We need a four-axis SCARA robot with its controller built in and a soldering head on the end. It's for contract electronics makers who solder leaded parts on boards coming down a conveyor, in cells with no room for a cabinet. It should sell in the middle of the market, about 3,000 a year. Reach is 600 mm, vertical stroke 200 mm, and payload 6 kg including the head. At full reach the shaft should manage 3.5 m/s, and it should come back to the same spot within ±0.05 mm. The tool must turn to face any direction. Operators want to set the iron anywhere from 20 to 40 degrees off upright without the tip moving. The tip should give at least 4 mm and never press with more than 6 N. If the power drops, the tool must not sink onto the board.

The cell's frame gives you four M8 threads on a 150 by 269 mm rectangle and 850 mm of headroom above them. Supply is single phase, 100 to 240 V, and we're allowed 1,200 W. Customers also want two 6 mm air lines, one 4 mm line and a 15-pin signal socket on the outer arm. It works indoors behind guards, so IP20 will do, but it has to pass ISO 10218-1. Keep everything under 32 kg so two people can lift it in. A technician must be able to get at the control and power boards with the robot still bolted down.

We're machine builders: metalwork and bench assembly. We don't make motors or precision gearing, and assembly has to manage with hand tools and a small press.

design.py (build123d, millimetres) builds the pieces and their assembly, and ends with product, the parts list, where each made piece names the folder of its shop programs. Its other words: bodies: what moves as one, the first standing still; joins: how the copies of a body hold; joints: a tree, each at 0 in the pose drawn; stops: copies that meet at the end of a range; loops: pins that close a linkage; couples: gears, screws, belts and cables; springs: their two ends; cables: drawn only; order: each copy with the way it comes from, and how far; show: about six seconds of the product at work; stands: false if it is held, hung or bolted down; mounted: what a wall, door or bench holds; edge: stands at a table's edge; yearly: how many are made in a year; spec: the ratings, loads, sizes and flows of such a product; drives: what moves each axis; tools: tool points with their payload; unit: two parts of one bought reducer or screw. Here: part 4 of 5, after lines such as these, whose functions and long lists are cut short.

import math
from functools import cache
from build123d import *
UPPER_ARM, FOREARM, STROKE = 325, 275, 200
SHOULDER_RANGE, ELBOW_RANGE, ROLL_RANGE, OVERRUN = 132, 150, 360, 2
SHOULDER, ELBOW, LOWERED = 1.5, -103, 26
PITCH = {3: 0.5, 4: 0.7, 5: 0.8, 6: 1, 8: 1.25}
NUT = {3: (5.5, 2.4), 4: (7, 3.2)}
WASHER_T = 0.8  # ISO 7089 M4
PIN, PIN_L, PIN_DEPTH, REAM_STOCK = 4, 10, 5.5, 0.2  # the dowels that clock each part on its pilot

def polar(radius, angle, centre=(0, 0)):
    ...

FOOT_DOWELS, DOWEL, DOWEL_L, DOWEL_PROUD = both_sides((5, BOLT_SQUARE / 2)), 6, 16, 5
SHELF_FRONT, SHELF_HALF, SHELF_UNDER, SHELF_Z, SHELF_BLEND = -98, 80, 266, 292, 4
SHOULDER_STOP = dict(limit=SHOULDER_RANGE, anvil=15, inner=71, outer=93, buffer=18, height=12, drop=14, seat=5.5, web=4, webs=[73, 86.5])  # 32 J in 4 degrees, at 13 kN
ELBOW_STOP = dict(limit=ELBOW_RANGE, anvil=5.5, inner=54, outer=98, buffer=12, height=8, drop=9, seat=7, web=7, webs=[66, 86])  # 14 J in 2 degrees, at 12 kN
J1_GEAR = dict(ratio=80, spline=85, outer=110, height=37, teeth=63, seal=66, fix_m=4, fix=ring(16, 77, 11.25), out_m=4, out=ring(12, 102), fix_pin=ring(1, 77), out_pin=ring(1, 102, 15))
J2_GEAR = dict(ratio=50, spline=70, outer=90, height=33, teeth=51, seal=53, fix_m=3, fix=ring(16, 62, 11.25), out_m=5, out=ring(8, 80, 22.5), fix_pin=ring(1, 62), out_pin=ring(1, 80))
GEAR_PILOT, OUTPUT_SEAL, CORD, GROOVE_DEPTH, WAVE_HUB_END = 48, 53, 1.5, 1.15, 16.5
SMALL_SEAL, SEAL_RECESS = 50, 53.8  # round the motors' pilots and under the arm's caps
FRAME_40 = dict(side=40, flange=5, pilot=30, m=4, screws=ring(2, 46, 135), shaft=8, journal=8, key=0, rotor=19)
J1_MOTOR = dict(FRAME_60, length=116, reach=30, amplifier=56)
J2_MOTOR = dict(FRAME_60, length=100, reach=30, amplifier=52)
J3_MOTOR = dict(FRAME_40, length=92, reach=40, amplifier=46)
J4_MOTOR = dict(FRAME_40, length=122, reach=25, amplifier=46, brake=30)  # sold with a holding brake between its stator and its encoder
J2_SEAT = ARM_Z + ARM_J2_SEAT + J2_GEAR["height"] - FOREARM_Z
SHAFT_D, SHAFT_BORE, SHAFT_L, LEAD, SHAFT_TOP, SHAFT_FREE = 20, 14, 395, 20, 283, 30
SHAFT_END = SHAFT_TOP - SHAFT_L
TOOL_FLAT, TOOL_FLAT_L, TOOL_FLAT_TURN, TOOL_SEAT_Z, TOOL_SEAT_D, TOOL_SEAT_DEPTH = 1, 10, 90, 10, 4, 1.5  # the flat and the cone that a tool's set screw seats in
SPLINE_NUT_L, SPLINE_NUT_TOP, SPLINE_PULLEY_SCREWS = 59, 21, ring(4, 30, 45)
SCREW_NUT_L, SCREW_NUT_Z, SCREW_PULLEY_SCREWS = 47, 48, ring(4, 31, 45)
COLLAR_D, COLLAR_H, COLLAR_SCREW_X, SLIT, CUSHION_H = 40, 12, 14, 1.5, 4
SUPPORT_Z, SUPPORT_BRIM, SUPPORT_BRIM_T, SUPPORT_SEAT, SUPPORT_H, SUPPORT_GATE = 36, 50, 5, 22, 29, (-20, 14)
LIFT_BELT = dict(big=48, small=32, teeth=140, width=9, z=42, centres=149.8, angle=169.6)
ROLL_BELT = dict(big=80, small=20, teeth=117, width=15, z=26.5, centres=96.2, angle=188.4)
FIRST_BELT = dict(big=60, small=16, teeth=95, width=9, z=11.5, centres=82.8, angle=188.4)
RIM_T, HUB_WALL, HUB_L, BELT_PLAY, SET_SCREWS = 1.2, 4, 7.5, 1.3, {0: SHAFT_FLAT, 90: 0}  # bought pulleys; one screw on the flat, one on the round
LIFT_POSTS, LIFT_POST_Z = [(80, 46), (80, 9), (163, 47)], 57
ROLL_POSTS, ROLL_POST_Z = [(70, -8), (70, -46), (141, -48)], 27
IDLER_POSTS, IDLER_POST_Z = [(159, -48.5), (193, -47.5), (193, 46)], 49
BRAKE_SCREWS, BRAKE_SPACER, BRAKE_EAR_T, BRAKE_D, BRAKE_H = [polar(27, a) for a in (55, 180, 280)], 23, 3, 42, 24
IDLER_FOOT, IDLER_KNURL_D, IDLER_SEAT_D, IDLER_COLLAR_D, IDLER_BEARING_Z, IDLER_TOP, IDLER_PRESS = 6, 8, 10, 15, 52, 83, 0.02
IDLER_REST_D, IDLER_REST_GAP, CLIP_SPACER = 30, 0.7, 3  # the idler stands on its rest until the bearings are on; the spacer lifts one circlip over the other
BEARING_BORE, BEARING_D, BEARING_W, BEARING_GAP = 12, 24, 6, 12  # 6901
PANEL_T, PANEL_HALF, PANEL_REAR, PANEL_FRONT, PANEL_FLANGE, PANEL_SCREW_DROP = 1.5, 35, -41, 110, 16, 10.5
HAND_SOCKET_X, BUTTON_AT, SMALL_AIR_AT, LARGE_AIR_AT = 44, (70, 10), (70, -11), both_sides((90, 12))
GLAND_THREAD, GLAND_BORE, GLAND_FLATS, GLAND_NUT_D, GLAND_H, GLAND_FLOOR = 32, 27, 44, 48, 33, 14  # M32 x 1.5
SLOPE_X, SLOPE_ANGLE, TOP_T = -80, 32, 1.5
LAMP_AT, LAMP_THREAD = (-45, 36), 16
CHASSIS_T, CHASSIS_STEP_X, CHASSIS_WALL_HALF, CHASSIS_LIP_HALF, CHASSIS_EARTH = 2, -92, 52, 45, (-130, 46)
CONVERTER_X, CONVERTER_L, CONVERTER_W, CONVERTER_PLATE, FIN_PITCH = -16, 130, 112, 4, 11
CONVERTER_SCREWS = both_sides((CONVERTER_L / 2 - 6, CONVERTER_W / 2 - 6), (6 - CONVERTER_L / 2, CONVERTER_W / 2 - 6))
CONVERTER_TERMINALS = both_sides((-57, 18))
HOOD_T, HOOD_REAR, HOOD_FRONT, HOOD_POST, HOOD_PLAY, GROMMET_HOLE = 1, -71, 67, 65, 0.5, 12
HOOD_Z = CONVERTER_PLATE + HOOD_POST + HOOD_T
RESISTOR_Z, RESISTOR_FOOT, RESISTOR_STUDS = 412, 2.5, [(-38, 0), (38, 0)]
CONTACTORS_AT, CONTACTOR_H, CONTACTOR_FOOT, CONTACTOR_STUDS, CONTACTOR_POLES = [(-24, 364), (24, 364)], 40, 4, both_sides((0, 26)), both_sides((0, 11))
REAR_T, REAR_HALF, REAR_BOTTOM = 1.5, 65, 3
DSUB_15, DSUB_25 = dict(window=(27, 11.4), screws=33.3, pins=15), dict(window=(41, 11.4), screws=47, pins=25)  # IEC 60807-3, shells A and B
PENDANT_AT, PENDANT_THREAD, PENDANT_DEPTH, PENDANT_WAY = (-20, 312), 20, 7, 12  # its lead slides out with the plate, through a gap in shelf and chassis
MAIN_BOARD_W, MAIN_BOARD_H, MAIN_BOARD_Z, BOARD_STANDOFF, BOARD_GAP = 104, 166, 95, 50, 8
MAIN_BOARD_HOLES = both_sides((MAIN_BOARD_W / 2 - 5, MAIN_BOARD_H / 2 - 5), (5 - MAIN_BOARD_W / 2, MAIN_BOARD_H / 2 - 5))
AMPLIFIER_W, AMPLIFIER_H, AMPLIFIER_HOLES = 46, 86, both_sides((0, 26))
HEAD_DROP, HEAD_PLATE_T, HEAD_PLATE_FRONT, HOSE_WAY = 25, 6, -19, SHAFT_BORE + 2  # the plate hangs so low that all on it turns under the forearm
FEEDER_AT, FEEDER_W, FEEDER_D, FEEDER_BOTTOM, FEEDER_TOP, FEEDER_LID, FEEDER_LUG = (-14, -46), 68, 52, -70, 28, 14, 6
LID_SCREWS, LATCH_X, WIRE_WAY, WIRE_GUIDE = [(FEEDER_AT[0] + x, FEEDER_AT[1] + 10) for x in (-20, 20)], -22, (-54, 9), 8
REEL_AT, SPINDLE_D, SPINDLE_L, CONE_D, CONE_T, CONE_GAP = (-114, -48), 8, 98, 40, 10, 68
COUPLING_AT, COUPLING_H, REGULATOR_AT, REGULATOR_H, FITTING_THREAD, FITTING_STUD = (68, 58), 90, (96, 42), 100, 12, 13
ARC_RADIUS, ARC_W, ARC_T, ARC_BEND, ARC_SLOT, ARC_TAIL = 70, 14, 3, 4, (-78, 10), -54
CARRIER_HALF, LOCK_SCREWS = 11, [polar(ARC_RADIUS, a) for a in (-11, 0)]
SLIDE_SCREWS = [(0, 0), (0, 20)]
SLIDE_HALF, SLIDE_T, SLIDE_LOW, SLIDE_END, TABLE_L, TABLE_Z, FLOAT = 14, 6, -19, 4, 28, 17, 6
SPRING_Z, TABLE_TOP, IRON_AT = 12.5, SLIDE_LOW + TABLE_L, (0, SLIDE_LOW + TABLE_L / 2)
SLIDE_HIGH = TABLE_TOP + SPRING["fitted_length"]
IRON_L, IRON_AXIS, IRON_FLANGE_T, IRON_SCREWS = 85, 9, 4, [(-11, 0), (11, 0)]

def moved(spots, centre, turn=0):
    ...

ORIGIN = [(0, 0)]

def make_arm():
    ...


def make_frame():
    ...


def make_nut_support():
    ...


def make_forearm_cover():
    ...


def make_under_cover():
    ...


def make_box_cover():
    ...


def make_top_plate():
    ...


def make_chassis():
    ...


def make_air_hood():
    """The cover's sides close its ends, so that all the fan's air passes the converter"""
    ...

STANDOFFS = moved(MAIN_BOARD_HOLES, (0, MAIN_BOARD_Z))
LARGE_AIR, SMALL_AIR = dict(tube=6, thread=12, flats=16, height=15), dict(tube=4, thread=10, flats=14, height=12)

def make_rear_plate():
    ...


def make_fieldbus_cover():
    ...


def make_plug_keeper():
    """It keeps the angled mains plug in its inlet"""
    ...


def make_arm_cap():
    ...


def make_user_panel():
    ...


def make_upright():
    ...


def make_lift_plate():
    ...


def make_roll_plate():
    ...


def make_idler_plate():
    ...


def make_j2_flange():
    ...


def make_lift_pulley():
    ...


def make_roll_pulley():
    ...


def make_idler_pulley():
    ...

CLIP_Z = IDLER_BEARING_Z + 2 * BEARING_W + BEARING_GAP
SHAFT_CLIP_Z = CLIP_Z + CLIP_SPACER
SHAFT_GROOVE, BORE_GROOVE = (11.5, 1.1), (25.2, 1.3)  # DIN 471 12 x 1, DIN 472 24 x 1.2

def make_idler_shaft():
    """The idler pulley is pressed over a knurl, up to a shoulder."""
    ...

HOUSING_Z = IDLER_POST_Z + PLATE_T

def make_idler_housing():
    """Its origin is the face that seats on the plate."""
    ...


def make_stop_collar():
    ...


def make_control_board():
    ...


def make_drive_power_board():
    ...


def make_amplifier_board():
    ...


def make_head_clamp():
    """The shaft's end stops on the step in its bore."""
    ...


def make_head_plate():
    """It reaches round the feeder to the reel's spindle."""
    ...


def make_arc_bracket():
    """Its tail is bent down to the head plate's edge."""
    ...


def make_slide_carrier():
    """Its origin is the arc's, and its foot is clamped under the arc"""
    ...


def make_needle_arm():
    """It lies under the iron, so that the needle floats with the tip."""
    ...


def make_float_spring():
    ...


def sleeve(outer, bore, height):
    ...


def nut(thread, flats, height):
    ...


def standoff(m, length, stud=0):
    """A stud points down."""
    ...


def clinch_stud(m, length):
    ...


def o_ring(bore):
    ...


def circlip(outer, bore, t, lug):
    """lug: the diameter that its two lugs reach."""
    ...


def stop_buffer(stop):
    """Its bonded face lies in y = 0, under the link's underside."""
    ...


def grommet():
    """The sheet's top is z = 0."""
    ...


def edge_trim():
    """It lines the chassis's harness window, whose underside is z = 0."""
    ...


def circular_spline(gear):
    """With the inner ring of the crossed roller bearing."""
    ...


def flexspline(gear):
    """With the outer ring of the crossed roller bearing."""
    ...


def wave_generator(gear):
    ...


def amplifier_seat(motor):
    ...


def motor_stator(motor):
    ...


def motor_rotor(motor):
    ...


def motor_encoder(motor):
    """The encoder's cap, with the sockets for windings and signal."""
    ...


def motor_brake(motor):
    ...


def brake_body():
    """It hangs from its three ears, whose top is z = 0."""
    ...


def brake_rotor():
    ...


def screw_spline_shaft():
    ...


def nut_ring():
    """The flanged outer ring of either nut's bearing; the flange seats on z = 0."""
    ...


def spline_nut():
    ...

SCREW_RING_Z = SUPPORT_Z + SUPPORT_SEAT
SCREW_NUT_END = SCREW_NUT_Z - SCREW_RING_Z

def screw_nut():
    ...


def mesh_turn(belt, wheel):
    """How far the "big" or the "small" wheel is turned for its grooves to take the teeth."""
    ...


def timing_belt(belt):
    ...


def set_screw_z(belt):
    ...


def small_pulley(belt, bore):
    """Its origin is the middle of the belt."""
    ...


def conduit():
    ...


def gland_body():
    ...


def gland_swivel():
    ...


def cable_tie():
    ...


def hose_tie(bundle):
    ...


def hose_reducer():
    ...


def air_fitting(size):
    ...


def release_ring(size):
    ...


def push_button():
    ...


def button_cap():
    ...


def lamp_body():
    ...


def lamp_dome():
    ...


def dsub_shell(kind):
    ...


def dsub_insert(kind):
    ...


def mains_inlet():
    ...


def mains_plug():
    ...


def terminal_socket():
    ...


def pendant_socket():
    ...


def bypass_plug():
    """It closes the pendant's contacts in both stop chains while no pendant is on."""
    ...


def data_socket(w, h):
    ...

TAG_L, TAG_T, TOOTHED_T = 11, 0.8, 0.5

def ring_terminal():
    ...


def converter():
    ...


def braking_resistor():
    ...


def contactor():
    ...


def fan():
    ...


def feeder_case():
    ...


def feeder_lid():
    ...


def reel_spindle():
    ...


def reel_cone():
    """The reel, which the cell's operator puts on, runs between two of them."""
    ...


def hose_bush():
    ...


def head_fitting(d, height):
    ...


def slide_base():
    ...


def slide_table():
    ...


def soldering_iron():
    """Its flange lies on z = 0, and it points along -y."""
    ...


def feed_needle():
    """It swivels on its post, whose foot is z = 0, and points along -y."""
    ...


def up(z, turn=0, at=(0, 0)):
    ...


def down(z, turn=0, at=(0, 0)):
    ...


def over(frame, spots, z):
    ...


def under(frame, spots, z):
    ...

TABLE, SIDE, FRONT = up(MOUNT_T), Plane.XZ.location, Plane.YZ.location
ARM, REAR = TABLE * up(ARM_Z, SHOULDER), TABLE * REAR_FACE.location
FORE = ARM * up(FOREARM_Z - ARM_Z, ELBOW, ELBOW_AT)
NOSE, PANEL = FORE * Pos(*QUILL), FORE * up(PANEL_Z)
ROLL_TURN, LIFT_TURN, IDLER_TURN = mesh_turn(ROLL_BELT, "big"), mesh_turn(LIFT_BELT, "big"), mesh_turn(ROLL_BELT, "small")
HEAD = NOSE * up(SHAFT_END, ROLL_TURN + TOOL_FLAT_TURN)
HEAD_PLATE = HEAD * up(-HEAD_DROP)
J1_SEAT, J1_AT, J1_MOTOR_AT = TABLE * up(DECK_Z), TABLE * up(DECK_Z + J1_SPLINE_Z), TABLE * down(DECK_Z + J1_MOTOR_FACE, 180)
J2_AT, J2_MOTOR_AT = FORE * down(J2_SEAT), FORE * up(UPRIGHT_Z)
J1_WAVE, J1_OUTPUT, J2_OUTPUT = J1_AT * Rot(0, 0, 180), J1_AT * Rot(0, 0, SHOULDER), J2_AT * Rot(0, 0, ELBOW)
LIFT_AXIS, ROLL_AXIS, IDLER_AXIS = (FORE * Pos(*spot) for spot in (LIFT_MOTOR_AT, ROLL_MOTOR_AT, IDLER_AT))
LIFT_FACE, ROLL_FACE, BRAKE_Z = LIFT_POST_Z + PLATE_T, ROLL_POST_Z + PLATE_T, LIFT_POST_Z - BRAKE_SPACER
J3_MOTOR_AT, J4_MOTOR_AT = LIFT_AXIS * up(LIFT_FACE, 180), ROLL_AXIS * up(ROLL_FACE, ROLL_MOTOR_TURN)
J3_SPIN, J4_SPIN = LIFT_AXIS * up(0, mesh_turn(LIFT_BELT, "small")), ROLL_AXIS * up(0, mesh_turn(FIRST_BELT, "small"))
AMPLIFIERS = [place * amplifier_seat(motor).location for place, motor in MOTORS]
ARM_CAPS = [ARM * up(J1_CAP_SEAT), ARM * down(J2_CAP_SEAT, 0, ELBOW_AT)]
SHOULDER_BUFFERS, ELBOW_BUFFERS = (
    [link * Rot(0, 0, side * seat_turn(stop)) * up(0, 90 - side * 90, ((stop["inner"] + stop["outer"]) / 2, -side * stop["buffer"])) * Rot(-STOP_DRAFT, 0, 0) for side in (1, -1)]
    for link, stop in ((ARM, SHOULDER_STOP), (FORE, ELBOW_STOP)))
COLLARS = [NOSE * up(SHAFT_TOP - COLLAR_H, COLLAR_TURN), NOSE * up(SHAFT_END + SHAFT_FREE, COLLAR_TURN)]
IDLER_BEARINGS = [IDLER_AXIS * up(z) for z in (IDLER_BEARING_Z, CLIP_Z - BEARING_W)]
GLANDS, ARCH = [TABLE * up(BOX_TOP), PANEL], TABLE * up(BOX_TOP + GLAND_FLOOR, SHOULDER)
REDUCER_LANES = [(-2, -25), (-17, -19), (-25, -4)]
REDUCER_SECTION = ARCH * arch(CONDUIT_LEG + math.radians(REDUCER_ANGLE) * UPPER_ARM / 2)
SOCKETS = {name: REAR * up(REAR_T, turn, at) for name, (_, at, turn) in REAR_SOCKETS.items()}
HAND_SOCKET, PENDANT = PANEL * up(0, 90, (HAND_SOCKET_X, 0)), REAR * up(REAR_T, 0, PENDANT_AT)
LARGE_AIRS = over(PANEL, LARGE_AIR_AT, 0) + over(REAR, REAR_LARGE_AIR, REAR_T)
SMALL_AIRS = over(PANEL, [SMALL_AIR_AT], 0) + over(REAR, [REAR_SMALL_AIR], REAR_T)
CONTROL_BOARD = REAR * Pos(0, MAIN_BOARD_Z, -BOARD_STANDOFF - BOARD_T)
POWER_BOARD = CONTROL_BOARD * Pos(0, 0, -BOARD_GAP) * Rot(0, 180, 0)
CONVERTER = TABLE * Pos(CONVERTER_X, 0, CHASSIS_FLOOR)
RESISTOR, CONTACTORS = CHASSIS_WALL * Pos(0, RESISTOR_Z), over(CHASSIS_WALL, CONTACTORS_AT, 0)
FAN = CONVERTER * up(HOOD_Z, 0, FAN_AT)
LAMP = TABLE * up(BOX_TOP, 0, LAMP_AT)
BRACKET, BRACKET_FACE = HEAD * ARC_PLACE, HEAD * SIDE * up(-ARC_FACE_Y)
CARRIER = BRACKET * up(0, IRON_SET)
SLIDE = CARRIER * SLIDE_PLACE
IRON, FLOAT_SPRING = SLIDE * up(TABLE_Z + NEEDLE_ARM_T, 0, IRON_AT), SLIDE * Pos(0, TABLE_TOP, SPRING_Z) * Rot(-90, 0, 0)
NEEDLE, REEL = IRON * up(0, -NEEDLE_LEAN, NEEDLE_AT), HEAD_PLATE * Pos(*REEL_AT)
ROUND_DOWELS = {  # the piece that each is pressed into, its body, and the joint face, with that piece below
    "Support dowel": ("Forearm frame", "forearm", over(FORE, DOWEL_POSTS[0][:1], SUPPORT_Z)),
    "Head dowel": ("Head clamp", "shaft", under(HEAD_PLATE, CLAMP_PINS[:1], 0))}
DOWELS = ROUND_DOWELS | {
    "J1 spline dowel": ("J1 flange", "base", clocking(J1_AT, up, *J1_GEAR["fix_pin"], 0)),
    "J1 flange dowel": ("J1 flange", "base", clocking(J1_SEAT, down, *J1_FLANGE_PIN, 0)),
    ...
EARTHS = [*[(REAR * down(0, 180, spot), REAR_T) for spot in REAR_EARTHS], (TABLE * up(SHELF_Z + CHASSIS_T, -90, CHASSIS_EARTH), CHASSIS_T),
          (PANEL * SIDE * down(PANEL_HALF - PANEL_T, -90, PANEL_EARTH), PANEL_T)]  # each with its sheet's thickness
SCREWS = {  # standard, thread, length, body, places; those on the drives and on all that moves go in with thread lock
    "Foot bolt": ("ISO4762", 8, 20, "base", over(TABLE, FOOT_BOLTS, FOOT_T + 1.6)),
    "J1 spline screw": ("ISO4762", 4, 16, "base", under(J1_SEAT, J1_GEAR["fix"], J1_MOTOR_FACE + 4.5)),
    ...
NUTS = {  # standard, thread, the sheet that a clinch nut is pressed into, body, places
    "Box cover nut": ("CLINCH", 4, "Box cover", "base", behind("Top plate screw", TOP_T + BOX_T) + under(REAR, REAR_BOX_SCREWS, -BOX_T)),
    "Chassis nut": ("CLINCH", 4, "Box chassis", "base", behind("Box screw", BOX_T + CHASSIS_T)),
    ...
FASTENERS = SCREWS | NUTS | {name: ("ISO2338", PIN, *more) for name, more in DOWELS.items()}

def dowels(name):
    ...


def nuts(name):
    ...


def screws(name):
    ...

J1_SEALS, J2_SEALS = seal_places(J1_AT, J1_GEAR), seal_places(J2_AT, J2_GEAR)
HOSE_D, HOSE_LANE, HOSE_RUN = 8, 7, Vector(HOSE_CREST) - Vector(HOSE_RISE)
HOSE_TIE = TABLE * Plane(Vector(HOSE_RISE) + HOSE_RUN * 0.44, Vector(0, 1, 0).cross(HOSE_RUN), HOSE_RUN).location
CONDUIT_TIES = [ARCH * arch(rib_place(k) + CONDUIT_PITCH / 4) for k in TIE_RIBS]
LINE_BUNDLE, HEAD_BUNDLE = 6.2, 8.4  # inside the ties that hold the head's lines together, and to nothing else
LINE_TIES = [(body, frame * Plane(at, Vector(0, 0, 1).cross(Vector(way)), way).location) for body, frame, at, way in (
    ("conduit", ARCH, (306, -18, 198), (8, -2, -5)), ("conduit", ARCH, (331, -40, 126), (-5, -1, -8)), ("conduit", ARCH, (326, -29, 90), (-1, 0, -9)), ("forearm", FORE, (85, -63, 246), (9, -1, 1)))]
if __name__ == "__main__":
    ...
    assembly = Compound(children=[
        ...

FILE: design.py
        J1_SEALS[0] * o_ring(J1_GEAR["seal"]),  # Large O-ring-1
        *[place * o_ring(OUTPUT_SEAL) for place in (J1_SEALS[1], *J2_SEALS)],  # O-ring
        *[place * up(-GROOVE_DEPTH / 2) * o_ring(SMALL_SEAL) for place in (J1_MOTOR_AT, J2_MOTOR_AT, *ARM_CAPS)],  # Small O-ring
        *[place * up(WAVE_HUB_END) * sleeve(18, 4.3, 2) for place in (J1_AT, J2_AT)],  # Shaft washer
        J1_MOTOR_AT * motor_stator(J1_MOTOR),  # J1 stator-1
        J1_MOTOR_AT * motor_rotor(J1_MOTOR),  # J1 rotor-1
        J1_MOTOR_AT * motor_encoder(J1_MOTOR),  # J1 encoder-1
        *[place * make_amplifier_board() for place in AMPLIFIERS],  # Amplifier board
        ARM * make_arm(),  # Arm-1
        *[place * make_arm_cap() for place in ARM_CAPS],  # Arm cap
        *[place * stop_buffer(SHOULDER_STOP) for place in SHOULDER_BUFFERS],  # Shoulder buffer
        FORE * make_frame(),  # Forearm frame-1
        *[place * stop_buffer(ELBOW_STOP) for place in ELBOW_BUFFERS],  # Elbow buffer
        FORE * up(J2_SEAT) * make_j2_flange(),  # J2 flange-1
        J2_AT * circular_spline(J2_GEAR),  # J2 circular spline-1
        J2_OUTPUT * flexspline(J2_GEAR),  # J2 flexspline-1
        J2_AT * wave_generator(J2_GEAR),  # J2 wave generator-1
        J2_MOTOR_AT * motor_stator(J2_MOTOR),  # J2 stator-1
        J2_MOTOR_AT * motor_rotor(J2_MOTOR),  # J2 rotor-1
        J2_MOTOR_AT * motor_encoder(J2_MOTOR),  # J2 encoder-1
        NOSE * up(SHAFT_END, ROLL_TURN) * screw_spline_shaft(),  # Ball screw spline shaft-1
        NOSE * nut_ring(),  # Spline nut bearing-1
        NOSE * up(0, ROLL_TURN) * spline_nut(),  # Spline nut-1
        NOSE * up(SPLINE_NUT_TOP, ROLL_TURN) * make_roll_pulley(),  # Roll pulley-1
        NOSE * up(SUPPORT_Z) * make_nut_support(),  # Nut support-1
        NOSE * up(SCREW_RING_Z) * nut_ring(),  # Screw nut bearing-1
        NOSE * up(SCREW_RING_Z, LIFT_TURN) * screw_nut(),  # Screw nut-1
        NOSE * down(SCREW_NUT_Z, LIFT_TURN) * make_lift_pulley(),  # Lift pulley-1
        *[place * make_stop_collar() for place in COLLARS],  # Stop collar
        COLLARS[1] * up(COLLAR_H) * sleeve(COLLAR_D - 4, SHAFT_D + 1, CUSHION_H),  # Cushion-1
        LIFT_AXIS * up(LIFT_POST_Z) * make_lift_plate(),  # Lift plate-1
        J3_MOTOR_AT * motor_stator(J3_MOTOR),  # J3 stator-1
        J3_SPIN * up(LIFT_FACE) * motor_rotor(J3_MOTOR),  # J3 rotor-1
        J3_MOTOR_AT * motor_encoder(J3_MOTOR),  # J3 encoder-1
        J3_SPIN * up(LIFT_BELT["z"]) * small_pulley(LIFT_BELT, FRAME_40["shaft"]),  # Lift pinion-1
        NOSE * up(LIFT_BELT["z"], LIFT_BELT["angle"]) * timing_belt(LIFT_BELT),  # Lift belt-1
        LIFT_AXIS * up(BRAKE_Z) * brake_body(),  # Brake-1
        J3_SPIN * up(BRAKE_Z) * brake_rotor(),  # Brake disc-1
        *[place * sleeve(7, 4.3, BRAKE_SPACER) for place in over(LIFT_AXIS, BRAKE_SCREWS, BRAKE_Z)],  # Brake spacer
        ROLL_AXIS * up(ROLL_POST_Z) * make_roll_plate(),  # Roll plate-1
        J4_MOTOR_AT * motor_stator(J4_MOTOR),  # J4 stator-1
        J4_SPIN * up(ROLL_FACE) * motor_rotor(J4_MOTOR),  # J4 rotor-1
        J4_MOTOR_AT * motor_brake(J4_MOTOR),  # J4 brake-1
        J4_MOTOR_AT * motor_encoder(J4_MOTOR),  # J4 encoder-1
        J4_SPIN * up(FIRST_BELT["z"]) * small_pulley(FIRST_BELT, FRAME_40["shaft"]),  # Roll pinion-1
        IDLER_AXIS * up(FIRST_BELT["z"], FIRST_BELT["angle"]) * timing_belt(FIRST_BELT),  # First roll belt-1
        IDLER_AXIS * up(IDLER_POST_Z) * make_idler_plate(),  # Idler plate-1
        IDLER_AXIS * up(HOUSING_Z) * make_idler_housing(),  # Idler housing-1
        IDLER_AXIS * up(0, IDLER_TURN) * make_idler_shaft(),  # Idler shaft-1
        *[place * sleeve(15.8, BEARING_BORE, BEARING_W) for place in IDLER_BEARINGS],  # Idler bearing inner ring
        *[place * sleeve(BEARING_D, 15.9, BEARING_W) for place in IDLER_BEARINGS],  # Idler bearing outer ring
        IDLER_BEARINGS[0] * up(BEARING_W) * sleeve(15, BEARING_BORE + 0.2, BEARING_GAP),  # Bearing spacer-1
        IDLER_BEARINGS[0] * up(BEARING_W) * sleeve(BEARING_D - 0.2, 21, BEARING_GAP),  # Outer bearing spacer-1
        IDLER_AXIS * up(CLIP_Z) * sleeve(15, BEARING_BORE + 0.2, CLIP_SPACER),  # Clip spacer-1
        IDLER_AXIS * up(SHAFT_CLIP_Z) * circlip(15, SHAFT_GROOVE[0], 1, 18.1),  # Shaft circlip-1
        IDLER_AXIS * up(CLIP_Z) * circlip(BORE_GROOVE[0], 20.5, 1.2, 16.4),  # Bore circlip-1
        IDLER_AXIS * up(IDLER_FOOT, mesh_turn(FIRST_BELT, "big")) * make_idler_pulley(),  # Idler pulley-1
        IDLER_AXIS * up(ROLL_BELT["z"], IDLER_TURN) * small_pulley(ROLL_BELT, IDLER_SEAT_D),  # Idler pinion-1
        NOSE * up(ROLL_BELT["z"], ROLL_BELT["angle"]) * timing_belt(ROLL_BELT),  # Second roll belt-1
        NOSE * make_under_cover(),  # Under cover-1
        *[J2_MOTOR_AT * up(0, turn) * make_upright() for turn in (0, 180)],  # Panel upright
        PANEL * make_user_panel(),  # User panel-1
        FORE * make_forearm_cover(),  # Forearm cover-1
        HAND_SOCKET * dsub_shell(DSUB_15),  # Hand socket-1
        HAND_SOCKET * dsub_insert(DSUB_15),  # Hand socket insert-1
        PANEL * Pos(*BUTTON_AT) * push_button(),  # Brake release button-1
        PANEL * Pos(*BUTTON_AT) * button_cap(),  # Button cap-1
        *[place * air_fitting(LARGE_AIR) for place in LARGE_AIRS],  # Large air fitting
        *[place * air_fitting(SMALL_AIR) for place in SMALL_AIRS],  # Small air fitting
        *[place * release_ring(LARGE_AIR) for place in LARGE_AIRS[1::2]],  # Blue collet
        *[place * release_ring(LARGE_AIR) for place in LARGE_AIRS[::2]],  # White collet
        *[place * release_ring(SMALL_AIR) for place in SMALL_AIRS],  # Small collet
        *[place * down(-PANEL_T, 30) * nut(12, 18, 6) for place in (*LARGE_AIRS, PANEL * Pos(*BUTTON_AT))],  # Large panel nut
        *[place * down(-PANEL_T, 30) * nut(10, 16, 5) for place in SMALL_AIRS],  # Small panel nut
        *[place * gland_body() for place in GLANDS],  # Conduit fitting
        *[place * gland_swivel() for place in GLANDS],  # Conduit swivel
        *[place * down(-PANEL_T) * nut(GLAND_THREAD, 41, 7) for place in GLANDS],  # Conduit lock nut
        ARCH * conduit(),  # Conduit-1
        *[place * cable_tie() for place in CONDUIT_TIES],  # Cable tie
        *[place * hose_reducer() for place in over(REDUCER_SECTION, REDUCER_LANES, 0)],  # Hose reducer
        *[place * sleeve(13, 8, 2) for place in over(REDUCER_SECTION, REDUCER_LANES, -18)],  # Reducer inlet collet
        *[place * sleeve(10, 4, 2) for place in over(REDUCER_SECTION, REDUCER_LANES, 14)],  # Reducer outlet collet
        HOSE_TIE * hose_tie(HOSE_LANE + HOSE_D / 2),  # Hose tie-1
        *[place * hose_tie(LINE_BUNDLE) for _, place in LINE_TIES[:3]],  # Line tie
        LINE_TIES[3][1] * hose_tie(HEAD_BUNDLE),  # Bundle tie-1
        TABLE * make_chassis(),  # Box chassis-1
        CONVERTER * converter(),  # Converter-1
        RESISTOR * braking_resistor(),  # Braking resistor-1
        *[place * clinch_stud(3, 8) for place in over(RESISTOR, RESISTOR_STUDS, -CHASSIS_T)],  # Resistor stud
        *[place * clinch_stud(4, 12) for place in over(CONVERTER, CONVERTER_SCREWS, -CHASSIS_T)],  # Converter stud
        *[place * contactor() for place in CONTACTORS],  # Stop contactor
        *[spot * clinch_stud(4, 12) for place in CONTACTORS for spot in over(place, CONTACTOR_STUDS, -CHASSIS_T)],  # Contactor stud
        TABLE * up(SHELF_Z) * edge_trim(),  # Edge trim-1
        TABLE * make_box_cover(),  # Box cover-1
        TABLE * make_top_plate(),  # Top plate-1
        *[place * standoff(4, HOOD_POST) for place in over(CONVERTER, CONVERTER_SCREWS, CONVERTER_PLATE)],  # Hood standoff
        CONVERTER * make_air_hood(),  # Air hood-1
        *[place * grommet() for place in over(CONVERTER, CONVERTER_TERMINALS, HOOD_Z)],  # Hood grommet
        FAN * fan(),  # Fan-1
        LAMP * lamp_body(),  # Lamp-1
        LAMP * lamp_dome(),  # Lamp dome-1
        LAMP * down(-TOP_T) * nut(LAMP_THREAD, 24, 8),  # Lamp nut-1
        REAR * make_rear_plate(),  # Rear plate-1
        SOCKETS["Mains inlet"] * mains_inlet(),  # Mains inlet-1
        SOCKETS["Fieldbus cover"] * make_fieldbus_cover(),  # Fieldbus cover-1
        SOCKETS["Stop circuit socket"] * dsub_shell(DSUB_25),  # Stop circuit socket-1
        SOCKETS["Stop circuit socket"] * dsub_insert(DSUB_25),  # Stop circuit insert-1
        PENDANT * pendant_socket(),  # Pendant socket-1
        PENDANT * down(-REAR_T) * nut(PENDANT_THREAD, 24, 5),  # Pendant nut-1
        PENDANT * bypass_plug(),  # Bypass plug-1
        SOCKETS["Mains inlet"] * mains_plug(),  # Mains plug-1
        SOCKETS["Mains inlet"] * make_plug_keeper(),  # Plug keeper-1
        SOCKETS["Input socket"] * terminal_socket(),  # Input socket-1
        SOCKETS["Output socket"] * terminal_socket(),  # Output socket-1
        SOCKETS["Ethernet socket"] * data_socket(11.7, 8.5),  # Ethernet socket-1
        SOCKETS["USB socket"] * data_socket(8.5, 7.8),  # USB socket-1
        *[place * up(-t) * clinch_stud(4, 10) for place, t in EARTHS],  # Earth stud
        *[place * ring_terminal() for place, _ in EARTHS],  # Earth terminal
        *[place * up(TAG_T) * sleeve(8, 4.3, TOOTHED_T) for place, _ in EARTHS],  # Toothed washer
        *[place * up(TAG_T + TOOTHED_T) * nut(4, *NUT[4]) for place, _ in EARTHS],  # Earth nut
        *[place * standoff(3, BOARD_STANDOFF) for place in under(REAR, STANDOFFS, 0)],  # Long standoff
        CONTROL_BOARD * make_control_board(),  # Control board-1
        *[place * standoff(3, BOARD_GAP, 6) for place in under(CONTROL_BOARD, MAIN_BOARD_HOLES, 0)],  # Short standoff
        POWER_BOARD * make_drive_power_board(),  # Drive power board-1
        HEAD * make_head_clamp(),  # Head clamp-1
        HEAD_PLATE * make_head_plate(),  # Head plate-1
        HEAD_PLATE * hose_bush(),  # Hose bush-1
        HEAD * feeder_case(),  # Solder feeder-1
        HEAD * feeder_lid(),  # Feeder lid-1
        REEL * reel_spindle(),  # Reel spindle-1
        *[place * reel_cone() for place in (REEL * up(2), REEL * down(2 + 2 * CONE_T + CONE_GAP))],  # Reel cone
        HEAD_PLATE * Pos(*COUPLING_AT) * head_fitting(16, COUPLING_H),  # Cable coupling-1
        HEAD_PLATE * Pos(*REGULATOR_AT) * head_fitting(20, REGULATOR_H),  # Air regulator-1
        *[place * nut(FITTING_THREAD, 18, 6) for place in under(HEAD_PLATE, [COUPLING_AT, REGULATOR_AT], -HEAD_PLATE_T)],  # Jam nut

        BRACKET * make_arc_bracket(),  # Arc bracket-1
        CARRIER * make_slide_carrier(),  # Slide carrier-1
        *[place * sleeve(9, 4.3, WASHER_T) for place in over(CARRIER, LOCK_SCREWS, ARC_T)],  # Slide washer
        SLIDE * slide_base(),  # Slide base-1
        SLIDE * slide_table(),  # Slide table-1
        FLOAT_SPRING * make_float_spring(),  # Float spring-1
        IRON * make_needle_arm(),  # Needle arm-1
        IRON * soldering_iron(),  # Soldering iron-1
        NEEDLE * feed_needle(),  # Feed needle-1
        *[pin for pin in dowels("J1 spline dowel")],  # J1 spline dowel
        *[pin for pin in dowels("J1 flange dowel")],  # J1 flange dowel
        *[pin for pin in dowels("J1 output dowel")],  # J1 output dowel
        *[pin for pin in dowels("J2 output dowel")],  # J2 output dowel
        *[pin for pin in dowels("J2 spline dowel")],  # J2 spline dowel
        *[pin for pin in dowels("J2 flange dowel")],  # J2 flange dowel
        *[pin for pin in dowels("Support dowel")],  # Support dowel
        *[pin for pin in dowels("Support diamond pin")],  # Support diamond pin
        *[pin for pin in dowels("Head dowel")],  # Head dowel
        *[pin for pin in dowels("Head diamond pin")],  # Head diamond pin
        *[screw for screw in screws("Foot bolt")],  # Foot bolt
        *[screw for screw in screws("J1 spline screw")],  # J1 spline screw
        *[screw for screw in screws("J1 motor screw")],  # J1 motor screw
        *[screw for screw in screws("J1 shaft screw with thread lock")],  # J1 shaft screw with thread lock
        *[screw for screw in screws("J1 flange screw")],  # J1 flange screw
        *[screw for screw in screws("J1 output screw")],  # J1 output screw
        *[screw for screw in screws("J1 cap screw")],  # J1 cap screw
        *[screw for screw in screws("J2 cap screw")],  # J2 cap screw
        *[screw for screw in screws("J2 output screw")],  # J2 output screw
        *[screw for screw in screws("J2 spline screw")],  # J2 spline screw
        *[screw for screw in screws("J2 motor screw")],  # J2 motor screw
        *[screw for screw in screws("J2 shaft screw with thread lock")],  # J2 shaft screw with thread lock
        *[screw for screw in screws("J2 flange screw")],  # J2 flange screw
        *[screw for screw in screws("Upright foot screw")],  # Upright foot screw
        *[screw for screw in screws("J1 amplifier screw")],  # J1 amplifier screw
        *[screw for screw in screws("J2 amplifier screw")],  # J2 amplifier screw
        *[screw for screw in screws("J3 amplifier screw")],  # J3 amplifier screw
        *[screw for screw in screws("J4 amplifier screw")],  # J4 amplifier screw
        *[screw for screw in screws("Spline nut screw")],  # Spline nut screw
        *[screw for screw in screws("Roll pulley screw")],  # Roll pulley screw
        *[screw for screw in screws("Screw nut screw")],  # Screw nut screw
        *[screw for screw in screws("Lift pulley screw")],  # Lift pulley screw
        *[screw for screw in screws("Support screw")],  # Support screw
        *[screw for screw in screws("Lift plate screw")],  # Lift plate screw
        *[screw for screw in screws("Roll plate screw")],  # Roll plate screw
        *[screw for screw in screws("Idler plate screw")],  # Idler plate screw
        *[screw for screw in screws("J3 motor screw")],  # J3 motor screw
        *[screw for screw in screws("J4 motor screw")],  # J4 motor screw
        *[screw for screw in screws("Housing screw")],  # Housing screw
        *[screw for screw in screws("Brake screw")],  # Brake screw
        *[screw for screw in screws("Lift pinion screw")],  # Lift pinion screw
        *[screw for screw in screws("Roll pinion screw")],  # Roll pinion screw
        *[screw for screw in screws("Idler pinion screw")],  # Idler pinion screw
        *[screw for screw in screws("Collar screw")],  # Collar screw
        *[screw for screw in screws("Under cover screw")],  # Under cover screw
        *[screw for screw in screws("Panel screw")],  # Panel screw
        *[screw for screw in screws("Hand socket post")],  # Hand socket post
        *[screw for screw in screws("Roof screw")],  # Roof screw
        *[screw for screw in screws("Cover screw")],  # Cover screw
        *[screw for screw in screws("Shelf screw")],  # Shelf screw
        *[screw for screw in screws("Box screw")],  # Box screw
        *[screw for screw in screws("Top plate screw")],  # Top plate screw
        *[screw for screw in screws("Top front screw")],  # Top front screw
        *[screw for screw in screws("Rear plate screw")],  # Rear plate screw
        *[screw for screw in screws("Standoff screw")],  # Standoff screw
        *[screw for screw in screws("Board screw")],  # Board screw
        *[screw for screw in screws("Socket screw")],  # Socket screw
        *[screw for screw in screws("Keeper screw")],  # Keeper screw
        *[screw for screw in screws("Fieldbus screw")],  # Fieldbus screw
        *[screw for screw in screws("Stop socket post")],  # Stop socket post
        *[screw for screw in screws("Clamp screw")],  # Clamp screw
        *[screw for screw in screws("Head plate screw")],  # Head plate screw
        *[screw for screw in screws("Feeder screw")],  # Feeder screw
        *[screw for screw in screws("Lid screw")],  # Lid screw
        *[screw for screw in screws("Bracket screw")],  # Bracket screw
        *[screw for screw in screws("Lock screw")],  # Lock screw
        *[screw for screw in screws("Iron screw")],  # Iron screw
        *[screw for screw in screws("Seat screw")],  # Seat screw
        *[screw for screw in screws("Slide screw")],  # Slide screw
        *[screw for screw in screws("Float stop screw")],  # Float stop screw
        *[screw for screw in screws("Needle screw")],  # Needle screw
        *[screw for screw in screws("Fan screw")],  # Fan screw
        *[screw for screw in screws("Hood screw")],  # Hood screw
        *[part for part in nuts("Box cover nut")],  # Box cover nut
        *[part for part in nuts("Chassis nut")],  # Chassis nut
        *[part for part in nuts("Chassis top nut")],  # Chassis top nut
        *[part for part in nuts("Rear plate nut")],  # Rear plate nut
        *[part for part in nuts("User panel nut")],  # User panel nut
        *[part for part in nuts("Hand socket nut")],  # Hand socket nut
        *[part for part in nuts("Stop socket nut")],  # Stop socket nut
        *[part for part in nuts("Resistor nut")],  # Resistor nut
        *[part for part in nuts("Contactor nut")],  # Contactor nut
        *[part for part in nuts("Fan nut")],  # Fan nut
        *[part for part in nuts("Carrier nut")],  # Carrier nut
    ])


def made(folder, material, finish):
    return {"folder": folder, "material": material, "finish": finish}


def bought(name, material, finish, grams, threads=(), **more):
    return {"bought": name, "material": material, "finish": finish, "grams": grams, **({"threads": list(threads)} if threads else {}), **more}


def thread(d, start, end, male=False, pitch=None):
    return {"male": male, "d": d, "pitch": pitch or PITCH[d], "from": list(start), "to": list(end)}


def tapped(spots, m, mouth, end, frame=Location()):
    return [thread(m, point(frame, *spot, mouth), point(frame, *spot, end)) for spot in spots]


def stud(d, root, tip, pitch=None):
    return [thread(d, (0, 0, root), (0, 0, tip), True, pitch)]


def point(frame, x=0, y=0, z=0):
    return [round(v, 3) for v in (frame * Pos(x, y, z)).position]


def normal(frame):
    return [round(v, 5) for v in Plane(frame).z_dir]


def reducer_pieces(joint, gear, size, grams):
    name = f"strain wave reducer, hat type, size {size}, {gear['ratio']}:1, with crossed roller bearing"
    return {f"{joint} circular spline": bought(name, "steel", "steel", grams[0], tapped(gear["fix"], gear["fix_m"], 0, 9)),
            f"{joint} flexspline": bought(name, "steel", "steel", grams[1], tapped(gear["out"], gear["out_m"], gear["height"], gear["height"] - 11)),
            f"{joint} wave generator": bought(name, "steel", "steel", grams[2])}


def motor_pieces(joint, motor, watts, grams):
    extras = "shaft seal and " * bool(motor["key"]) + f"{MOTOR_BRAKE} and " * ("brake" in motor)
    name = f"AC servo motor {motor['side']} mm, {watts} W, 48 V, with {extras}battery-less absolute encoder, shaft {motor['shaft']} x {motor['reach']} ({joint})"
    return {f"{joint} stator": bought(name, "aluminium", "black paint", grams[0], tapped(AMPLIFIER_HOLES, 3, 0, -8, amplifier_seat(motor).location)),
            f"{joint} rotor": bought(name, "steel", "steel", grams[1], tapped(ORIGIN * bool(motor["key"]), 4, -motor["reach"], 12 - motor["reach"])),
            f"{joint} encoder": bought(name, "PBT-GF30", "black plastic", grams[2]),
            **({f"{joint} brake": bought(name, "steel", "black paint", grams[3])} if "brake" in motor else {})}


def pinion_piece(belt, bore, grams):
    z = set_screw_z(belt)
    return bought(f"timing pulley 3M, groove without backlash, {belt['small']} teeth, {belt['width']} wide, bore {bore}, flanged", "aluminium", "aluminium", grams,
                  [thread(4, (*polar(bore / 2 + HUB_WALL, turn), z), (*polar(bore / 2, turn), z)) for turn in SET_SCREWS])


def belt_piece(belt, grams):
    return bought(f"timing belt 3M, 3 mm pitch, {belt['teeth']} teeth, {belt['width']} wide", "rubber", "black rubber", grams, flexible=True)


WHITE, GREY = "#dfe2e1", "#d3d8d8"
SCREW_SPLINE, SPLINE_UNIT = "ball screw spline 20 x 20, hollow, with rotary screw nut", "rotary ball spline nut 20 with angular contact bearing"
BRAKE, GLAND, SIGNAL_LAMP, FEEDER = "spring-applied brake 24 V 6 W, 0.5 N m", "swivel conduit fitting M32 x 1.5, width 29, with strain relief", "LED signal lamp 24 V 0.5 W, for a 16 mm hole", "solder wire feeder 24 V 6 W"
MOTOR_BRAKE = "spring-applied holding brake (0.3 N m, 24 V 0.3 A)"
AIR_6, AIR_4, DSUB_A, DSUB_B = "bulkhead push-in fitting 6 mm", "bulkhead push-in fitting 4 mm", "D-sub socket 15 pins", "D-sub socket 25 pins"
BUTTON, HOSE_REDUCER = "push button 12 mm, 24 V 1 A, momentary, two poles", "push-in reducer 8 to 4 mm"
REEL_HOLDER, BALL_SLIDE = "spindle with two friction cones for a 500 g solder reel, M6 stud", "miniature ball slide 28 x 58, preloaded"

PIECES = {
    "Mounting plate": made("mounting_plate", "aluminium 6061-T6", "#9c8f80 paint"),
    "Base": made("base", "aluminium A380", GREY + " paint"),
    "Arm": made("arm", "aluminium A380", WHITE + " paint"),
    "Forearm frame": made("forearm_frame", "aluminium A380", WHITE + " paint"),
    "Nut support": made("nut_support", "aluminium A380", "aluminium"),
    "Forearm cover": made("forearm_cover", "PC-ABS V0", WHITE + " plastic"),
    "Under cover": made("under_cover", "PC-ABS V0", WHITE + " plastic"),
    "Box cover": made("box_cover", "steel DC01", GREY + " paint"),
    "Top plate": made("top_plate", "stainless steel 304", "stainless steel"),
    "Box chassis": made("box_chassis", "steel DC01", "zinc steel"),
    "Air hood": made("air_hood", "steel DC01", "zinc steel"),
    "Rear plate": made("rear_plate", "steel DC01", "zinc steel"),
    "Fieldbus cover": made("fieldbus_cover", "steel DC01", "zinc steel"),
    "Plug keeper": made("plug_keeper", "steel DC01", "zinc steel"),
    "Arm cap": made("arm_cap", "aluminium 5052-H32", WHITE + " paint"),
    "User panel": made("user_panel", "stainless steel 304", "stainless steel"),
    "Panel upright": made("panel_upright", "steel DC01", "zinc steel"),
    "Lift plate": made("lift_plate", "mild steel S235", "zinc steel"),
    "Roll plate": made("roll_plate", "mild steel S235", "zinc steel"),
    "Idler plate": made("idler_plate", "mild steel S235", "zinc steel"),
    "J1 flange": made("j1_flange", "aluminium 6061-T6", "aluminium"),
    "J2 flange": made("j2_flange", "aluminium 6061-T6", "aluminium"),
    "Lift pulley": made("lift_pulley", "aluminium 6061-T6", "aluminium"),
    "Roll pulley": made("roll_pulley", "aluminium 6061-T6", "aluminium"),
    "Idler pulley": made("idler_pulley", "aluminium 6061-T6", "aluminium"),
    "Idler shaft": made("idler_shaft", "steel C45", "steel"),
    "Idler housing": made("idler_housing", "aluminium 6061-T6", "aluminium"),
    "Stop collar": made("stop_collar", "free-cutting steel 11SMnPb30", "nickel"),
    "Control board": made("control_board", "FR4", "green"),
    "Drive power board": made("drive_power_board", "FR4", "green"),
    "Amplifier board": made("amplifier_board", "FR4", "green"),
    "Head clamp": made("head_clamp", "aluminium 6061-T6", "aluminium"),
    "Head plate": made("head_plate", "aluminium 6061-T6", "aluminium"),
    "Arc bracket": made("arc_bracket", "stainless steel 304", "stainless steel"),
    "Slide carrier": made("slide_carrier", "aluminium 5052-H32", "aluminium"),
    "Needle arm": made("needle_arm", "stainless steel 304", "stainless steel"),
    "Float spring": made("float_spring", "stainless steel 304", "stainless steel"),
    **reducer_pieces("J1", J1_GEAR, 25, (560, 640, 150)),
    **reducer_pieces("J2", J2_GEAR, 20, (330, 390, 90)),
    **motor_pieces("J1", J1_MOTOR, 300, (880, 400, 70)),
    **motor_pieces("J2", J2_MOTOR, 200, (620, 310, 70)),
    **motor_pieces("J3", J3_MOTOR, 100, (300, 130, 30)),
    **motor_pieces("J4", J4_MOTOR, 100, (300, 145, 30, 190)),
    "Ball screw spline shaft": bought(SCREW_SPLINE, "bearing steel 100Cr6", "steel", 460),
    "Screw nut": bought(SCREW_SPLINE, "bearing steel 100Cr6", "steel", 250, tapped(SCREW_PULLEY_SCREWS, 4, SCREW_NUT_END, SCREW_NUT_END + 8)),
    "Screw nut bearing": bought(SCREW_SPLINE, "bearing steel 100Cr6", "steel", 150),
    "Spline nut": bought(SPLINE_UNIT, "bearing steel 100Cr6", "steel", 310, tapped(SPLINE_PULLEY_SCREWS, 4, SPLINE_NUT_TOP, SPLINE_NUT_TOP - 8)),
    "Spline nut bearing": bought(SPLINE_UNIT, "bearing steel 100Cr6", "steel", 150),
    "Brake": bought(BRAKE, "steel", "blackened steel", 200),
    "Brake disc": bought(BRAKE, "steel", "steel", 25),
    "Lift pinion": pinion_piece(LIFT_BELT, FRAME_40["shaft"], 25),
    "Roll pinion": pinion_piece(FIRST_BELT, FRAME_40["shaft"], 8),
    "Idler pinion": pinion_piece(ROLL_BELT, IDLER_SEAT_D, 12),
    "Lift belt": belt_piece(LIFT_BELT, 9),
    "First roll belt": belt_piece(FIRST_BELT, 6),
    "Second roll belt": belt_piece(ROLL_BELT, 13),
    "Idler bearing inner ring": {"bought": "BEARING 6901"},
    "Idler bearing outer ring": {"bought": "BEARING 6901"},
    "Bearing spacer": bought("spacer sleeve 12.2 x 15 x 12", "steel", "steel", 6),
    "Outer bearing spacer": bought("spacer sleeve 21 x 23.8 x 12", "steel", "steel", 9),
    "Clip spacer": bought("spacer sleeve 12.2 x 15 x 3", "steel", "steel", 1.5),
    "Brake spacer": bought("spacer sleeve 4.3 x 7 x 23", "steel", "zinc steel", 4),
    "Shaft circlip": bought("external circlip DIN 471 12 x 1", "spring steel", "blackened steel", 0.5, flexible=True),
    "Bore circlip": bought("internal circlip DIN 472 24 x 1.2", "spring steel", "blackened steel", 1.4, flexible=True),
    "Shaft washer": bought("heavy washer 4.3 x 18 x 2", "steel", "zinc steel", 4),
    "Foot washer": {"bought": "ISO7089 M8"},
    "Foot dowel": {"bought": f"ISO2338 {DOWEL}x{DOWEL_L}"},
    "Foot diamond pin": bought(f"diamond locating pin {DOWEL} x {DOWEL_L}, hardened, press-in shank p6", "steel", "steel", 3),
    "Large O-ring": {"bought": f"ORING {J1_GEAR['seal']}x{CORD}"},
    "O-ring": {"bought": f"ORING {OUTPUT_SEAL}x{CORD}"},
    "Small O-ring": {"bought": f"ORING {SMALL_SEAL}x{CORD}"},
    "Shoulder buffer": bought("urethane buffer block 22 x 12 x 18, 50 Shore D", "TPU", "#c4c8c6 plastic", 5.7),
    "Elbow buffer": bought("urethane buffer block 44 x 8 x 12, 50 Shore D", "TPU", "#c4c8c6 plastic", 5),
    "Cushion": bought("urethane washer 21 x 36 x 4", "TPU", "#1c2f8f plastic", 3),
    "Hand socket": bought(DSUB_A, "steel", "nickel", 9),
    "Hand socket insert": bought(DSUB_A, "PBT-GF30", "black plastic", 2),
    "Pendant socket": bought("circular panel socket M23, 16 poles, for a 20 mm hole", "brass", "nickel", 30, stud(PENDANT_THREAD, 0, -PENDANT_DEPTH - REAR_T, 1) + stud(23, 3, 16, 1)),
    "Bypass plug": bought("circular plug M23, 16 poles, with four bridges", "brass", "nickel", 45, [thread(23, (0, 0, 8), (0, 0, 16), pitch=1)]),
    "Pendant nut": bought("lock nut M20 x 1", "brass", "nickel", 8, [thread(PENDANT_THREAD, (0, 0, 0), (0, 0, 5), pitch=1)]),
    "Stop circuit socket": bought(DSUB_B + " for the two-channel emergency stop and guard circuits", "steel", "nickel", 13),
    "Stop circuit insert": bought(DSUB_B + " for the two-channel emergency stop and guard circuits", "PBT-GF30", "black plastic", 3),
    "Input socket": bought("spring terminal socket 24 poles, inputs", "PA6", "black plastic", 14),
    "Output socket": bought("spring terminal socket 24 poles, outputs", "PA6", "black plastic", 14),
    "Ethernet socket": bought("RJ45 panel socket with magnetics", "PBT-GF30", "black plastic", 8),
    "USB socket": bought("USB-B panel socket", "PBT-GF30", "black plastic", 8),
    "Mains inlet": bought("IEC C20 inlet 250 V 16 A, 6.3 mm tabs", "PA6", "black plastic", 22),
    "Mains plug": bought("angled IEC C19 plug 250 V 16 A, 30 high, on a cord of 3 x 1.5", "PVC", "black plastic", 50),
    "Earth stud": {"bought": "STUD M4x10"},
    "Earth terminal": bought("ring terminal M4", "brass", "tin", 0.6),
    "Toothed washer": bought("toothed lock washer DIN 6797 M4", "spring steel", "zinc steel", 0.1),
    "Earth nut": {"bought": "ISO4032 M4"},
    "Brake release button": bought(BUTTON, "PC", "black plastic", 5.5, stud(12, 0, -18, 1)),
    "Button cap": bought(BUTTON, "PC", "white plastic", 0.5),
    "Large air fitting": bought(AIR_6, "brass", "nickel", 22, stud(12, 0, -16, 1)),
    "Blue collet": bought(AIR_6, "acetal (POM)", "#1f5fd0 plastic", 0.3),
    "White collet": bought(AIR_6, "acetal (POM)", "white plastic", 0.3),
    "Small air fitting": bought(AIR_4, "brass", "nickel", 16, stud(10, 0, -16, 1)),
    "Small collet": bought(AIR_4, "acetal (POM)", "#1f5fd0 plastic", 0.2),
    "Large panel nut": {"bought": "ISO4035 M12x1"},
    "Small panel nut": {"bought": "ISO4035 M10x1"},
    "Conduit": bought("corrugated conduit, width 29", "PA6", "black plastic", 85, flexible=True),
    "Conduit fitting": bought(GLAND, "PA6", "black plastic", 20, stud(GLAND_THREAD, 0, -12, 1.5)),
    "Conduit swivel": bought(GLAND, "PA6", "black plastic", 28),
    "Conduit lock nut": bought("lock nut M32 x 1.5", "PA6", "black plastic", 8, [thread(GLAND_THREAD, (0, 0, 0), (0, 0, 7), pitch=1.5)]),
    "Cable tie": bought("cable tie 4 x 250", "PA6", "white plastic", 1.2, flexible=True),
    "Hose tie": bought("cable tie 3 x 100", "PA6", "white plastic", 0.4, flexible=True),
    "Line tie": bought("cable tie 3 x 60", "PA6", "white plastic", 0.25, flexible=True),
    "Bundle tie": bought("cable tie 3 x 80", "PA6", "white plastic", 0.3, flexible=True),
    "Hose reducer": bought(HOSE_REDUCER, "acetal (POM)", "black plastic", 4.5),
    "Reducer inlet collet": bought(HOSE_REDUCER, "acetal (POM)", "#1f5fd0 plastic", 0.3),
    "Reducer outlet collet": bought(HOSE_REDUCER, "acetal (POM)", "#1f5fd0 plastic", 0.2),
    "Converter": bought("power supply 100-240 V to 48 V, 1000 W in forced air, 2000 W for 5 s, open frame, with line filter", "aluminium", "aluminium", 1100),
    "Fan": bought("fan 60 x 60 x 25, 24 V 2 W, 40 m3/h", "PBT-GF30", "black plastic", 65),
    "Braking resistor": bought("aluminium-clad resistor 4.7 ohm 50 W with 150 C thermal switch", "aluminium", "#c9a227 paint", 70),
    "Stop contactor": bought("DC contactor 48 V 50 A, coil 24 V 2.4 W, with mirror contact", "PBT-GF30", "black plastic", 120),
    "Contactor stud": {"bought": "STUD M4x12"},
    "Resistor stud": {"bought": "STUD M3x8"},
    "Converter stud": {"bought": "STUD M4x12"},
    "Edge trim": bought("grommet strip for 2 mm sheet, 180 long", "rubber EPDM", "black rubber", 2, flexible=True),
    "Hose bush": bought("ribbed push-in grommet 13.6 x 16 x 6", "TPE", "black plastic", 0.6),
    "Lamp": bought(SIGNAL_LAMP, "PC", "chrome", 18, stud(LAMP_THREAD, 0, -28, 1)),
    "Lamp dome": bought(SIGNAL_LAMP, "PC", "#e8541c plastic", 5),
    "Lamp nut": bought(f"lock nut M{LAMP_THREAD} x 1", "brass", "nickel", 18, [thread(LAMP_THREAD, (0, 0, 0), (0, 0, 8), pitch=1)]),
    "Long standoff": bought("hexagon standoff M3 x 50, tapped at both ends", "brass", "nickel", 10, tapped(ORIGIN, 3, 0, 10) + tapped(ORIGIN, 3, BOARD_STANDOFF, BOARD_STANDOFF - 10)),
    "Hood standoff": bought("hexagon standoff M4 x 65, tapped at both ends", "brass", "nickel", 21, tapped(ORIGIN, 4, 0, 10) + tapped(ORIGIN, 4, HOOD_POST, HOOD_POST - 10)),
    "Hood grommet": bought("push-in rubber grommet for a 12 mm hole, 12 x 8, 1 mm panel", "rubber EPDM", "black rubber", 0.7),
    "Short standoff": bought("hexagon standoff M3 x 8 with stud", "brass", "nickel", 1.6, stud(3, 0, -6) + tapped(ORIGIN, 3, BOARD_GAP, 0.5)),
    "Solder feeder": bought(FEEDER, "aluminium", "#77746f paint", 480, tapped(LID_SCREWS, 3, FEEDER_TOP - 2, FEEDER_TOP - 10)),
    "Feeder lid": bought(FEEDER, "PC", "clear", 20),
    "Cable coupling": bought("circular coupling for the iron's cable, M12 stud", "brass", "nickel", 70, stud(FITTING_THREAD, 0, -FITTING_STUD, 1.75)),
    "Air regulator": bought("in-line air regulator for the tip's blow-off, M12 stud", "brass", "nickel", 130, stud(FITTING_THREAD, 0, -FITTING_STUD, 1.75)),
    "Jam nut": {"bought": f"ISO4035 M{FITTING_THREAD}"},
    "Soldering iron": bought("robot soldering iron 24 V 130 W with thermocouple", "stainless steel 304", "stainless steel", 110),
    "Feed needle": bought("solder feed needle for 0.8 mm wire, on a swivel post", "stainless steel 304", "stainless steel", 16, tapped(ORIGIN, 4, 0, 5.5)),
    "Slide base": bought(BALL_SLIDE, "steel", "steel", 90, tapped(SLIDE_SCREWS, 4, 0, SLIDE_T - 0.5) + tapped([(0, SPRING_Z)], 4, -SLIDE_HIGH - SLIDE_END, -SLIDE_HIGH, SIDE)),
    "Slide table": bought(BALL_SLIDE, "aluminium", "aluminium", 22, tapped(moved(IRON_SCREWS, IRON_AT), 3, TABLE_Z, TABLE_Z - 8)),
    "Slide washer": {"bought": "ISO7089 M4"},
    "Reel spindle": bought(REEL_HOLDER, "stainless steel 303", "stainless steel", 40, stud(6, 0, -HEAD_PLATE_T)),
    "Reel cone": bought(REEL_HOLDER, "acetal (POM)", "black plastic", 15),
    **{name: {"bought": f"{standard} M{m}x{length}"} if standard != "jack post" else bought(f"D-sub jack post M{m} x {length}", "brass", "nickel", 1, stud(m, 0, -length))
       for name, (standard, m, length, _, _) in SCREWS.items()},
    **{name: {"bought": f"{standard} M{m}"} for name, (standard, m, _, _, _) in NUTS.items()},
    **{name: {"bought": f"ISO2338 {PIN}x{PIN_L}"} if name in ROUND_DOWELS else bought(f"diamond locating pin {PIN} x {PIN_L}, hardened, press-in shank p6", "steel", "steel", 0.8) for name in DOWELS},
    "Seat screw": bought("set screw with cone point, M4 x 10 (ISO 4027)", "steel", "blackened steel", 0.7, stud(4, 0, TOOL_SEAT_DEPTH - 10)),
}
PIECES["Foot bolt"]["finish"] = "zinc steel"


def copies(name, *numbers):
    return [f"{name}-{k}" for k in numbers or range(1, len(FASTENERS[name][4]) + 1)]


def first(*names):
    return [f"{name}-1" for name in names]


EARTH_PIECES = ("Earth stud", "Earth terminal", "Toothed washer", "Earth nut")
REDUCER_PIECES = ("Hose reducer", "Reducer inlet collet", "Reducer outlet collet")
BODIES = {
    "base": first("Base"),
    "J1 rotor": first("J1 rotor", "J1 wave generator", "Shaft washer"),
    "arm": first("Arm", "J1 flexspline", "J2 flexspline") + copies("Shoulder buffer", 1, 2) + copies("Arm cap", 1, 2) + copies("O-ring", 1, 3) + copies("Small O-ring", 3, 4),
    "forearm": first("Forearm frame", "J2 flange", "J2 circular spline", "J2 stator", "J2 encoder", "Spline nut bearing", "Nut support", "Screw nut bearing", "Lift plate", "J3 stator",
                     "J3 encoder", "Lift belt", "Brake", "Roll plate", "J4 stator", "J4 brake", "J4 encoder", "First roll belt", "Idler plate", "Idler housing", "Outer bearing spacer", "Bore circlip", "Second roll belt",
                     "Under cover", "User panel", "Forearm cover", "Hand socket", "Hand socket insert", "Brake release button", "Button cap", "Small air fitting", "Blue collet", "White collet",
                     "Small collet", "Small panel nut")
    + copies("Elbow buffer", 1, 2) + copies("Small O-ring", 2) + [f"{name}-5" for name in EARTH_PIECES]
    + copies("O-ring", 2) + copies("Amplifier board", 2, 3, 4) + copies("Brake spacer", 1, 2, 3) + copies("Idler bearing outer ring", 1, 2) + copies("Panel upright", 1, 2)
    + copies("Large air fitting", 1, 2) + copies("Large panel nut", 1, 2, 5) + copies("Conduit fitting", 2) + copies("Conduit lock nut", 2),
    "J2 rotor": first("J2 rotor", "J2 wave generator") + copies("Shaft washer", 2),
    "J3 rotor": first("J3 rotor", "Lift pinion", "Brake disc"),
    "screw nut": first("Screw nut", "Lift pulley"),
    "J4 rotor": first("J4 rotor", "Roll pinion"),
    "idler": first("Idler shaft", "Idler pulley", "Idler pinion", "Bearing spacer", "Clip spacer", "Shaft circlip") + copies("Idler bearing inner ring", 1, 2),
    "roll": first("Spline nut", "Roll pulley"),
    "shaft": first("Ball screw spline shaft", "Cushion", "Head clamp", "Head plate", "Hose bush", "Solder feeder", "Feeder lid", "Cable coupling", "Air regulator", "Arc bracket", "Reel spindle",
                   "Slide carrier", "Slide base", "Float spring") + copies("Stop collar", 1, 2) + copies("Jam nut", 1, 2) + copies("Reel cone", 1, 2) + copies("Slide washer", 1, 2),
    "iron": first("Slide table", "Needle arm", "Soldering iron", "Feed needle"),
    "conduit": first("Conduit") + copies("Conduit swivel", 1, 2) + copies("Cable tie", 1, 2) + [copy for name in REDUCER_PIECES for copy in copies(name, 1, 2, 3)],
}
for tie, (carrier, _) in zip(copies("Line tie", 1, 2, 3) + first("Bundle tie"), LINE_TIES):
    BODIES[carrier].append(tie)
for fastener, (_, _, _, carrier, _) in FASTENERS.items():
    BODIES[carrier] += copies(fastener)

Z, MINUS_Z = [0, 0, 1], [0, 0, -1]
LIFT_ENDS = [LOWERED - STROKE - OVERRUN, LOWERED + OVERRUN]


def joint(name, on, moves, place, kind="hinge", **more):
    return {"name": name, "type": kind, "on": on, "moves": moves, "at": point(place), "axis": Z, **more}


def put(names, way=Z, travel=60, **more):
    return {"put": names, "from": way, "travel": travel, **more}


def driven(*names, travel=0):
    """Steps for screws, nuts or dowels, one for each direction that they come from."""
    steps = []
    for name in names:
        ways = [normal(place) for place in FASTENERS[name][4]]
        steps += [put([c for c, w in zip(copies(name), ways) if w == way], way, travel or (SCREWS[name][2] + 4 if name in SCREWS else 7)) for k, way in enumerate(ways) if way not in ways[:k]]
    return steps


def group(name, *steps):
    return {"group": name, "steps": [s for step in steps for s in (step if isinstance(step, list) else [step])]}


def earthed(*numbers):
    """The stud is pressed in from the far side of its sheet."""
    way = normal(EARTHS[numbers[0] - 1][0])
    return [put(copies(name, *numbers), way if k else [-v for v in way], 12) for k, name in enumerate(EARTH_PIECES)]


def bonded(name, places):
    return [put(copies(name, k), normal(place * Rot(-90, 0, 0)), 10) for k, place in enumerate(places, 1)]


def amplifier_steps(k):
    return [put(copies("Amplifier board", k), normal(AMPLIFIERS[k - 1]), 10), *driven(f"J{k} amplifier screw")]


def motor_group(k):
    """The J2 amplifier comes later: it would hide two of its flange's screws."""
    parts = [f"J{k} {part}" for part in ("stator", "rotor", "brake", "encoder") if f"J{k} {part}" in PIECES]
    return group(f"J{k} motor", {"put": first(*parts)}, amplifier_steps(k) if k != 2 else [])


def drive_group(k, seal, inward, outward):
    axis = f"J{k}"
    return group(f"{axis} drive", {"put": first(f"{axis} circular spline", f"{axis} flexspline", f"{axis} wave generator")}, put([seal], inward, 10),
                 group(f"{axis} dowelled flange", {"put": first(f"{axis} flange")}, driven(*[name for name, (host, _, _) in DOWELS.items() if host == f"{axis} flange"])),
                 put([f"@{axis} dowelled flange"], inward, 30), driven(f"{axis} spline screw"), put(copies("Small O-ring", k), inward, 10), motor_group(k),
                 put([f"@{axis} motor"], inward), driven(f"{axis} motor screw"), put(copies("Shaft washer", k), outward, 30), driven(f"{axis} shaft screw with thread lock"))


BACK = normal(REAR)
ORDER = group(
    "robot", {"put": first("Mounting plate")}, put(first("Foot dowel", "Foot diamond pin"), Z, 15), put(first("Base"), Z, 10), put(copies("Foot washer", 1, 2, 3, 4), Z, 10), driven("Foot bolt"),
    drive_group(1, "Large O-ring-1", MINUS_Z, Z), {"put": ["@J1 drive"], "path": [[0, 0, 40], [6, 0, 0], [0, 0, 120]]}, driven("J1 flange screw"), put(copies("O-ring", 1), Z, 10),
    group("arm 1", {"put": first("Arm")}, driven("J1 output dowel", "J2 output dowel"), bonded("Shoulder buffer", SHOULDER_BUFFERS)),
    put(["@arm 1"], Z, 110), driven("J1 output screw"), put(copies("Small O-ring", 3), Z, 10), put(copies("Arm cap", 1), Z, 10), driven("J1 cap screw"),
    group("arm 2", {"put": first("Forearm frame")}, driven("J2 flange dowel", "Support dowel", "Support diamond pin"), bonded("Elbow buffer", ELBOW_BUFFERS),
          drive_group(2, "O-ring-2", Z, MINUS_Z), put(["@J2 drive"], Z, 90), driven("J2 flange screw"), amplifier_steps(2),
          put(first("Spline nut bearing", "Spline nut"), MINUS_Z, 40), driven("Spline nut screw"), put(first("Roll pulley")), driven("Roll pulley screw"),
          # Each belt is hung on its flanged pinion at the bench, and meets its large pulley at the chamfered end. The plates stay slack in their slots until the quill is in.
          group("roll drive", motor_group(4), {"put": ["@J4 motor"]}, put(first("Roll plate"), MINUS_Z, 35), driven("J4 motor screw"), put(first("Roll pinion"), MINUS_Z, 25), driven("Roll pinion screw"),
                put(first("First roll belt"), MINUS_Z, 15)),
          put(["@roll drive"], Z, 140), driven("Roll plate screw"),
          group("idler", {"put": first("Idler shaft")}, put(first("Idler pinion"), MINUS_Z, 45), driven("Idler pinion screw"), put(first("Second roll belt"), MINUS_Z, 35), put(first("Idler pulley"), MINUS_Z, 15)),
          put(["@idler"], Z, 70),
          group("lift drive", motor_group(3), {"put": ["@J3 motor"]}, put(first("Lift plate"), MINUS_Z, 50), driven("J3 motor screw"), put(first("Lift pinion"), MINUS_Z, 40), driven("Lift pinion screw"),
                put(first("Lift belt"), MINUS_Z, 30), put(copies("Brake spacer", 1, 2, 3), MINUS_Z, 30), put(first("Brake", "Brake disc"), MINUS_Z, 20), driven("Brake screw")),
          put(["@lift drive"], Z, 140), driven("Lift plate screw"),
          group("idler bridge", {"put": first("Idler plate")}, put(first("Idler housing"), Z, 10), driven("Housing screw")),
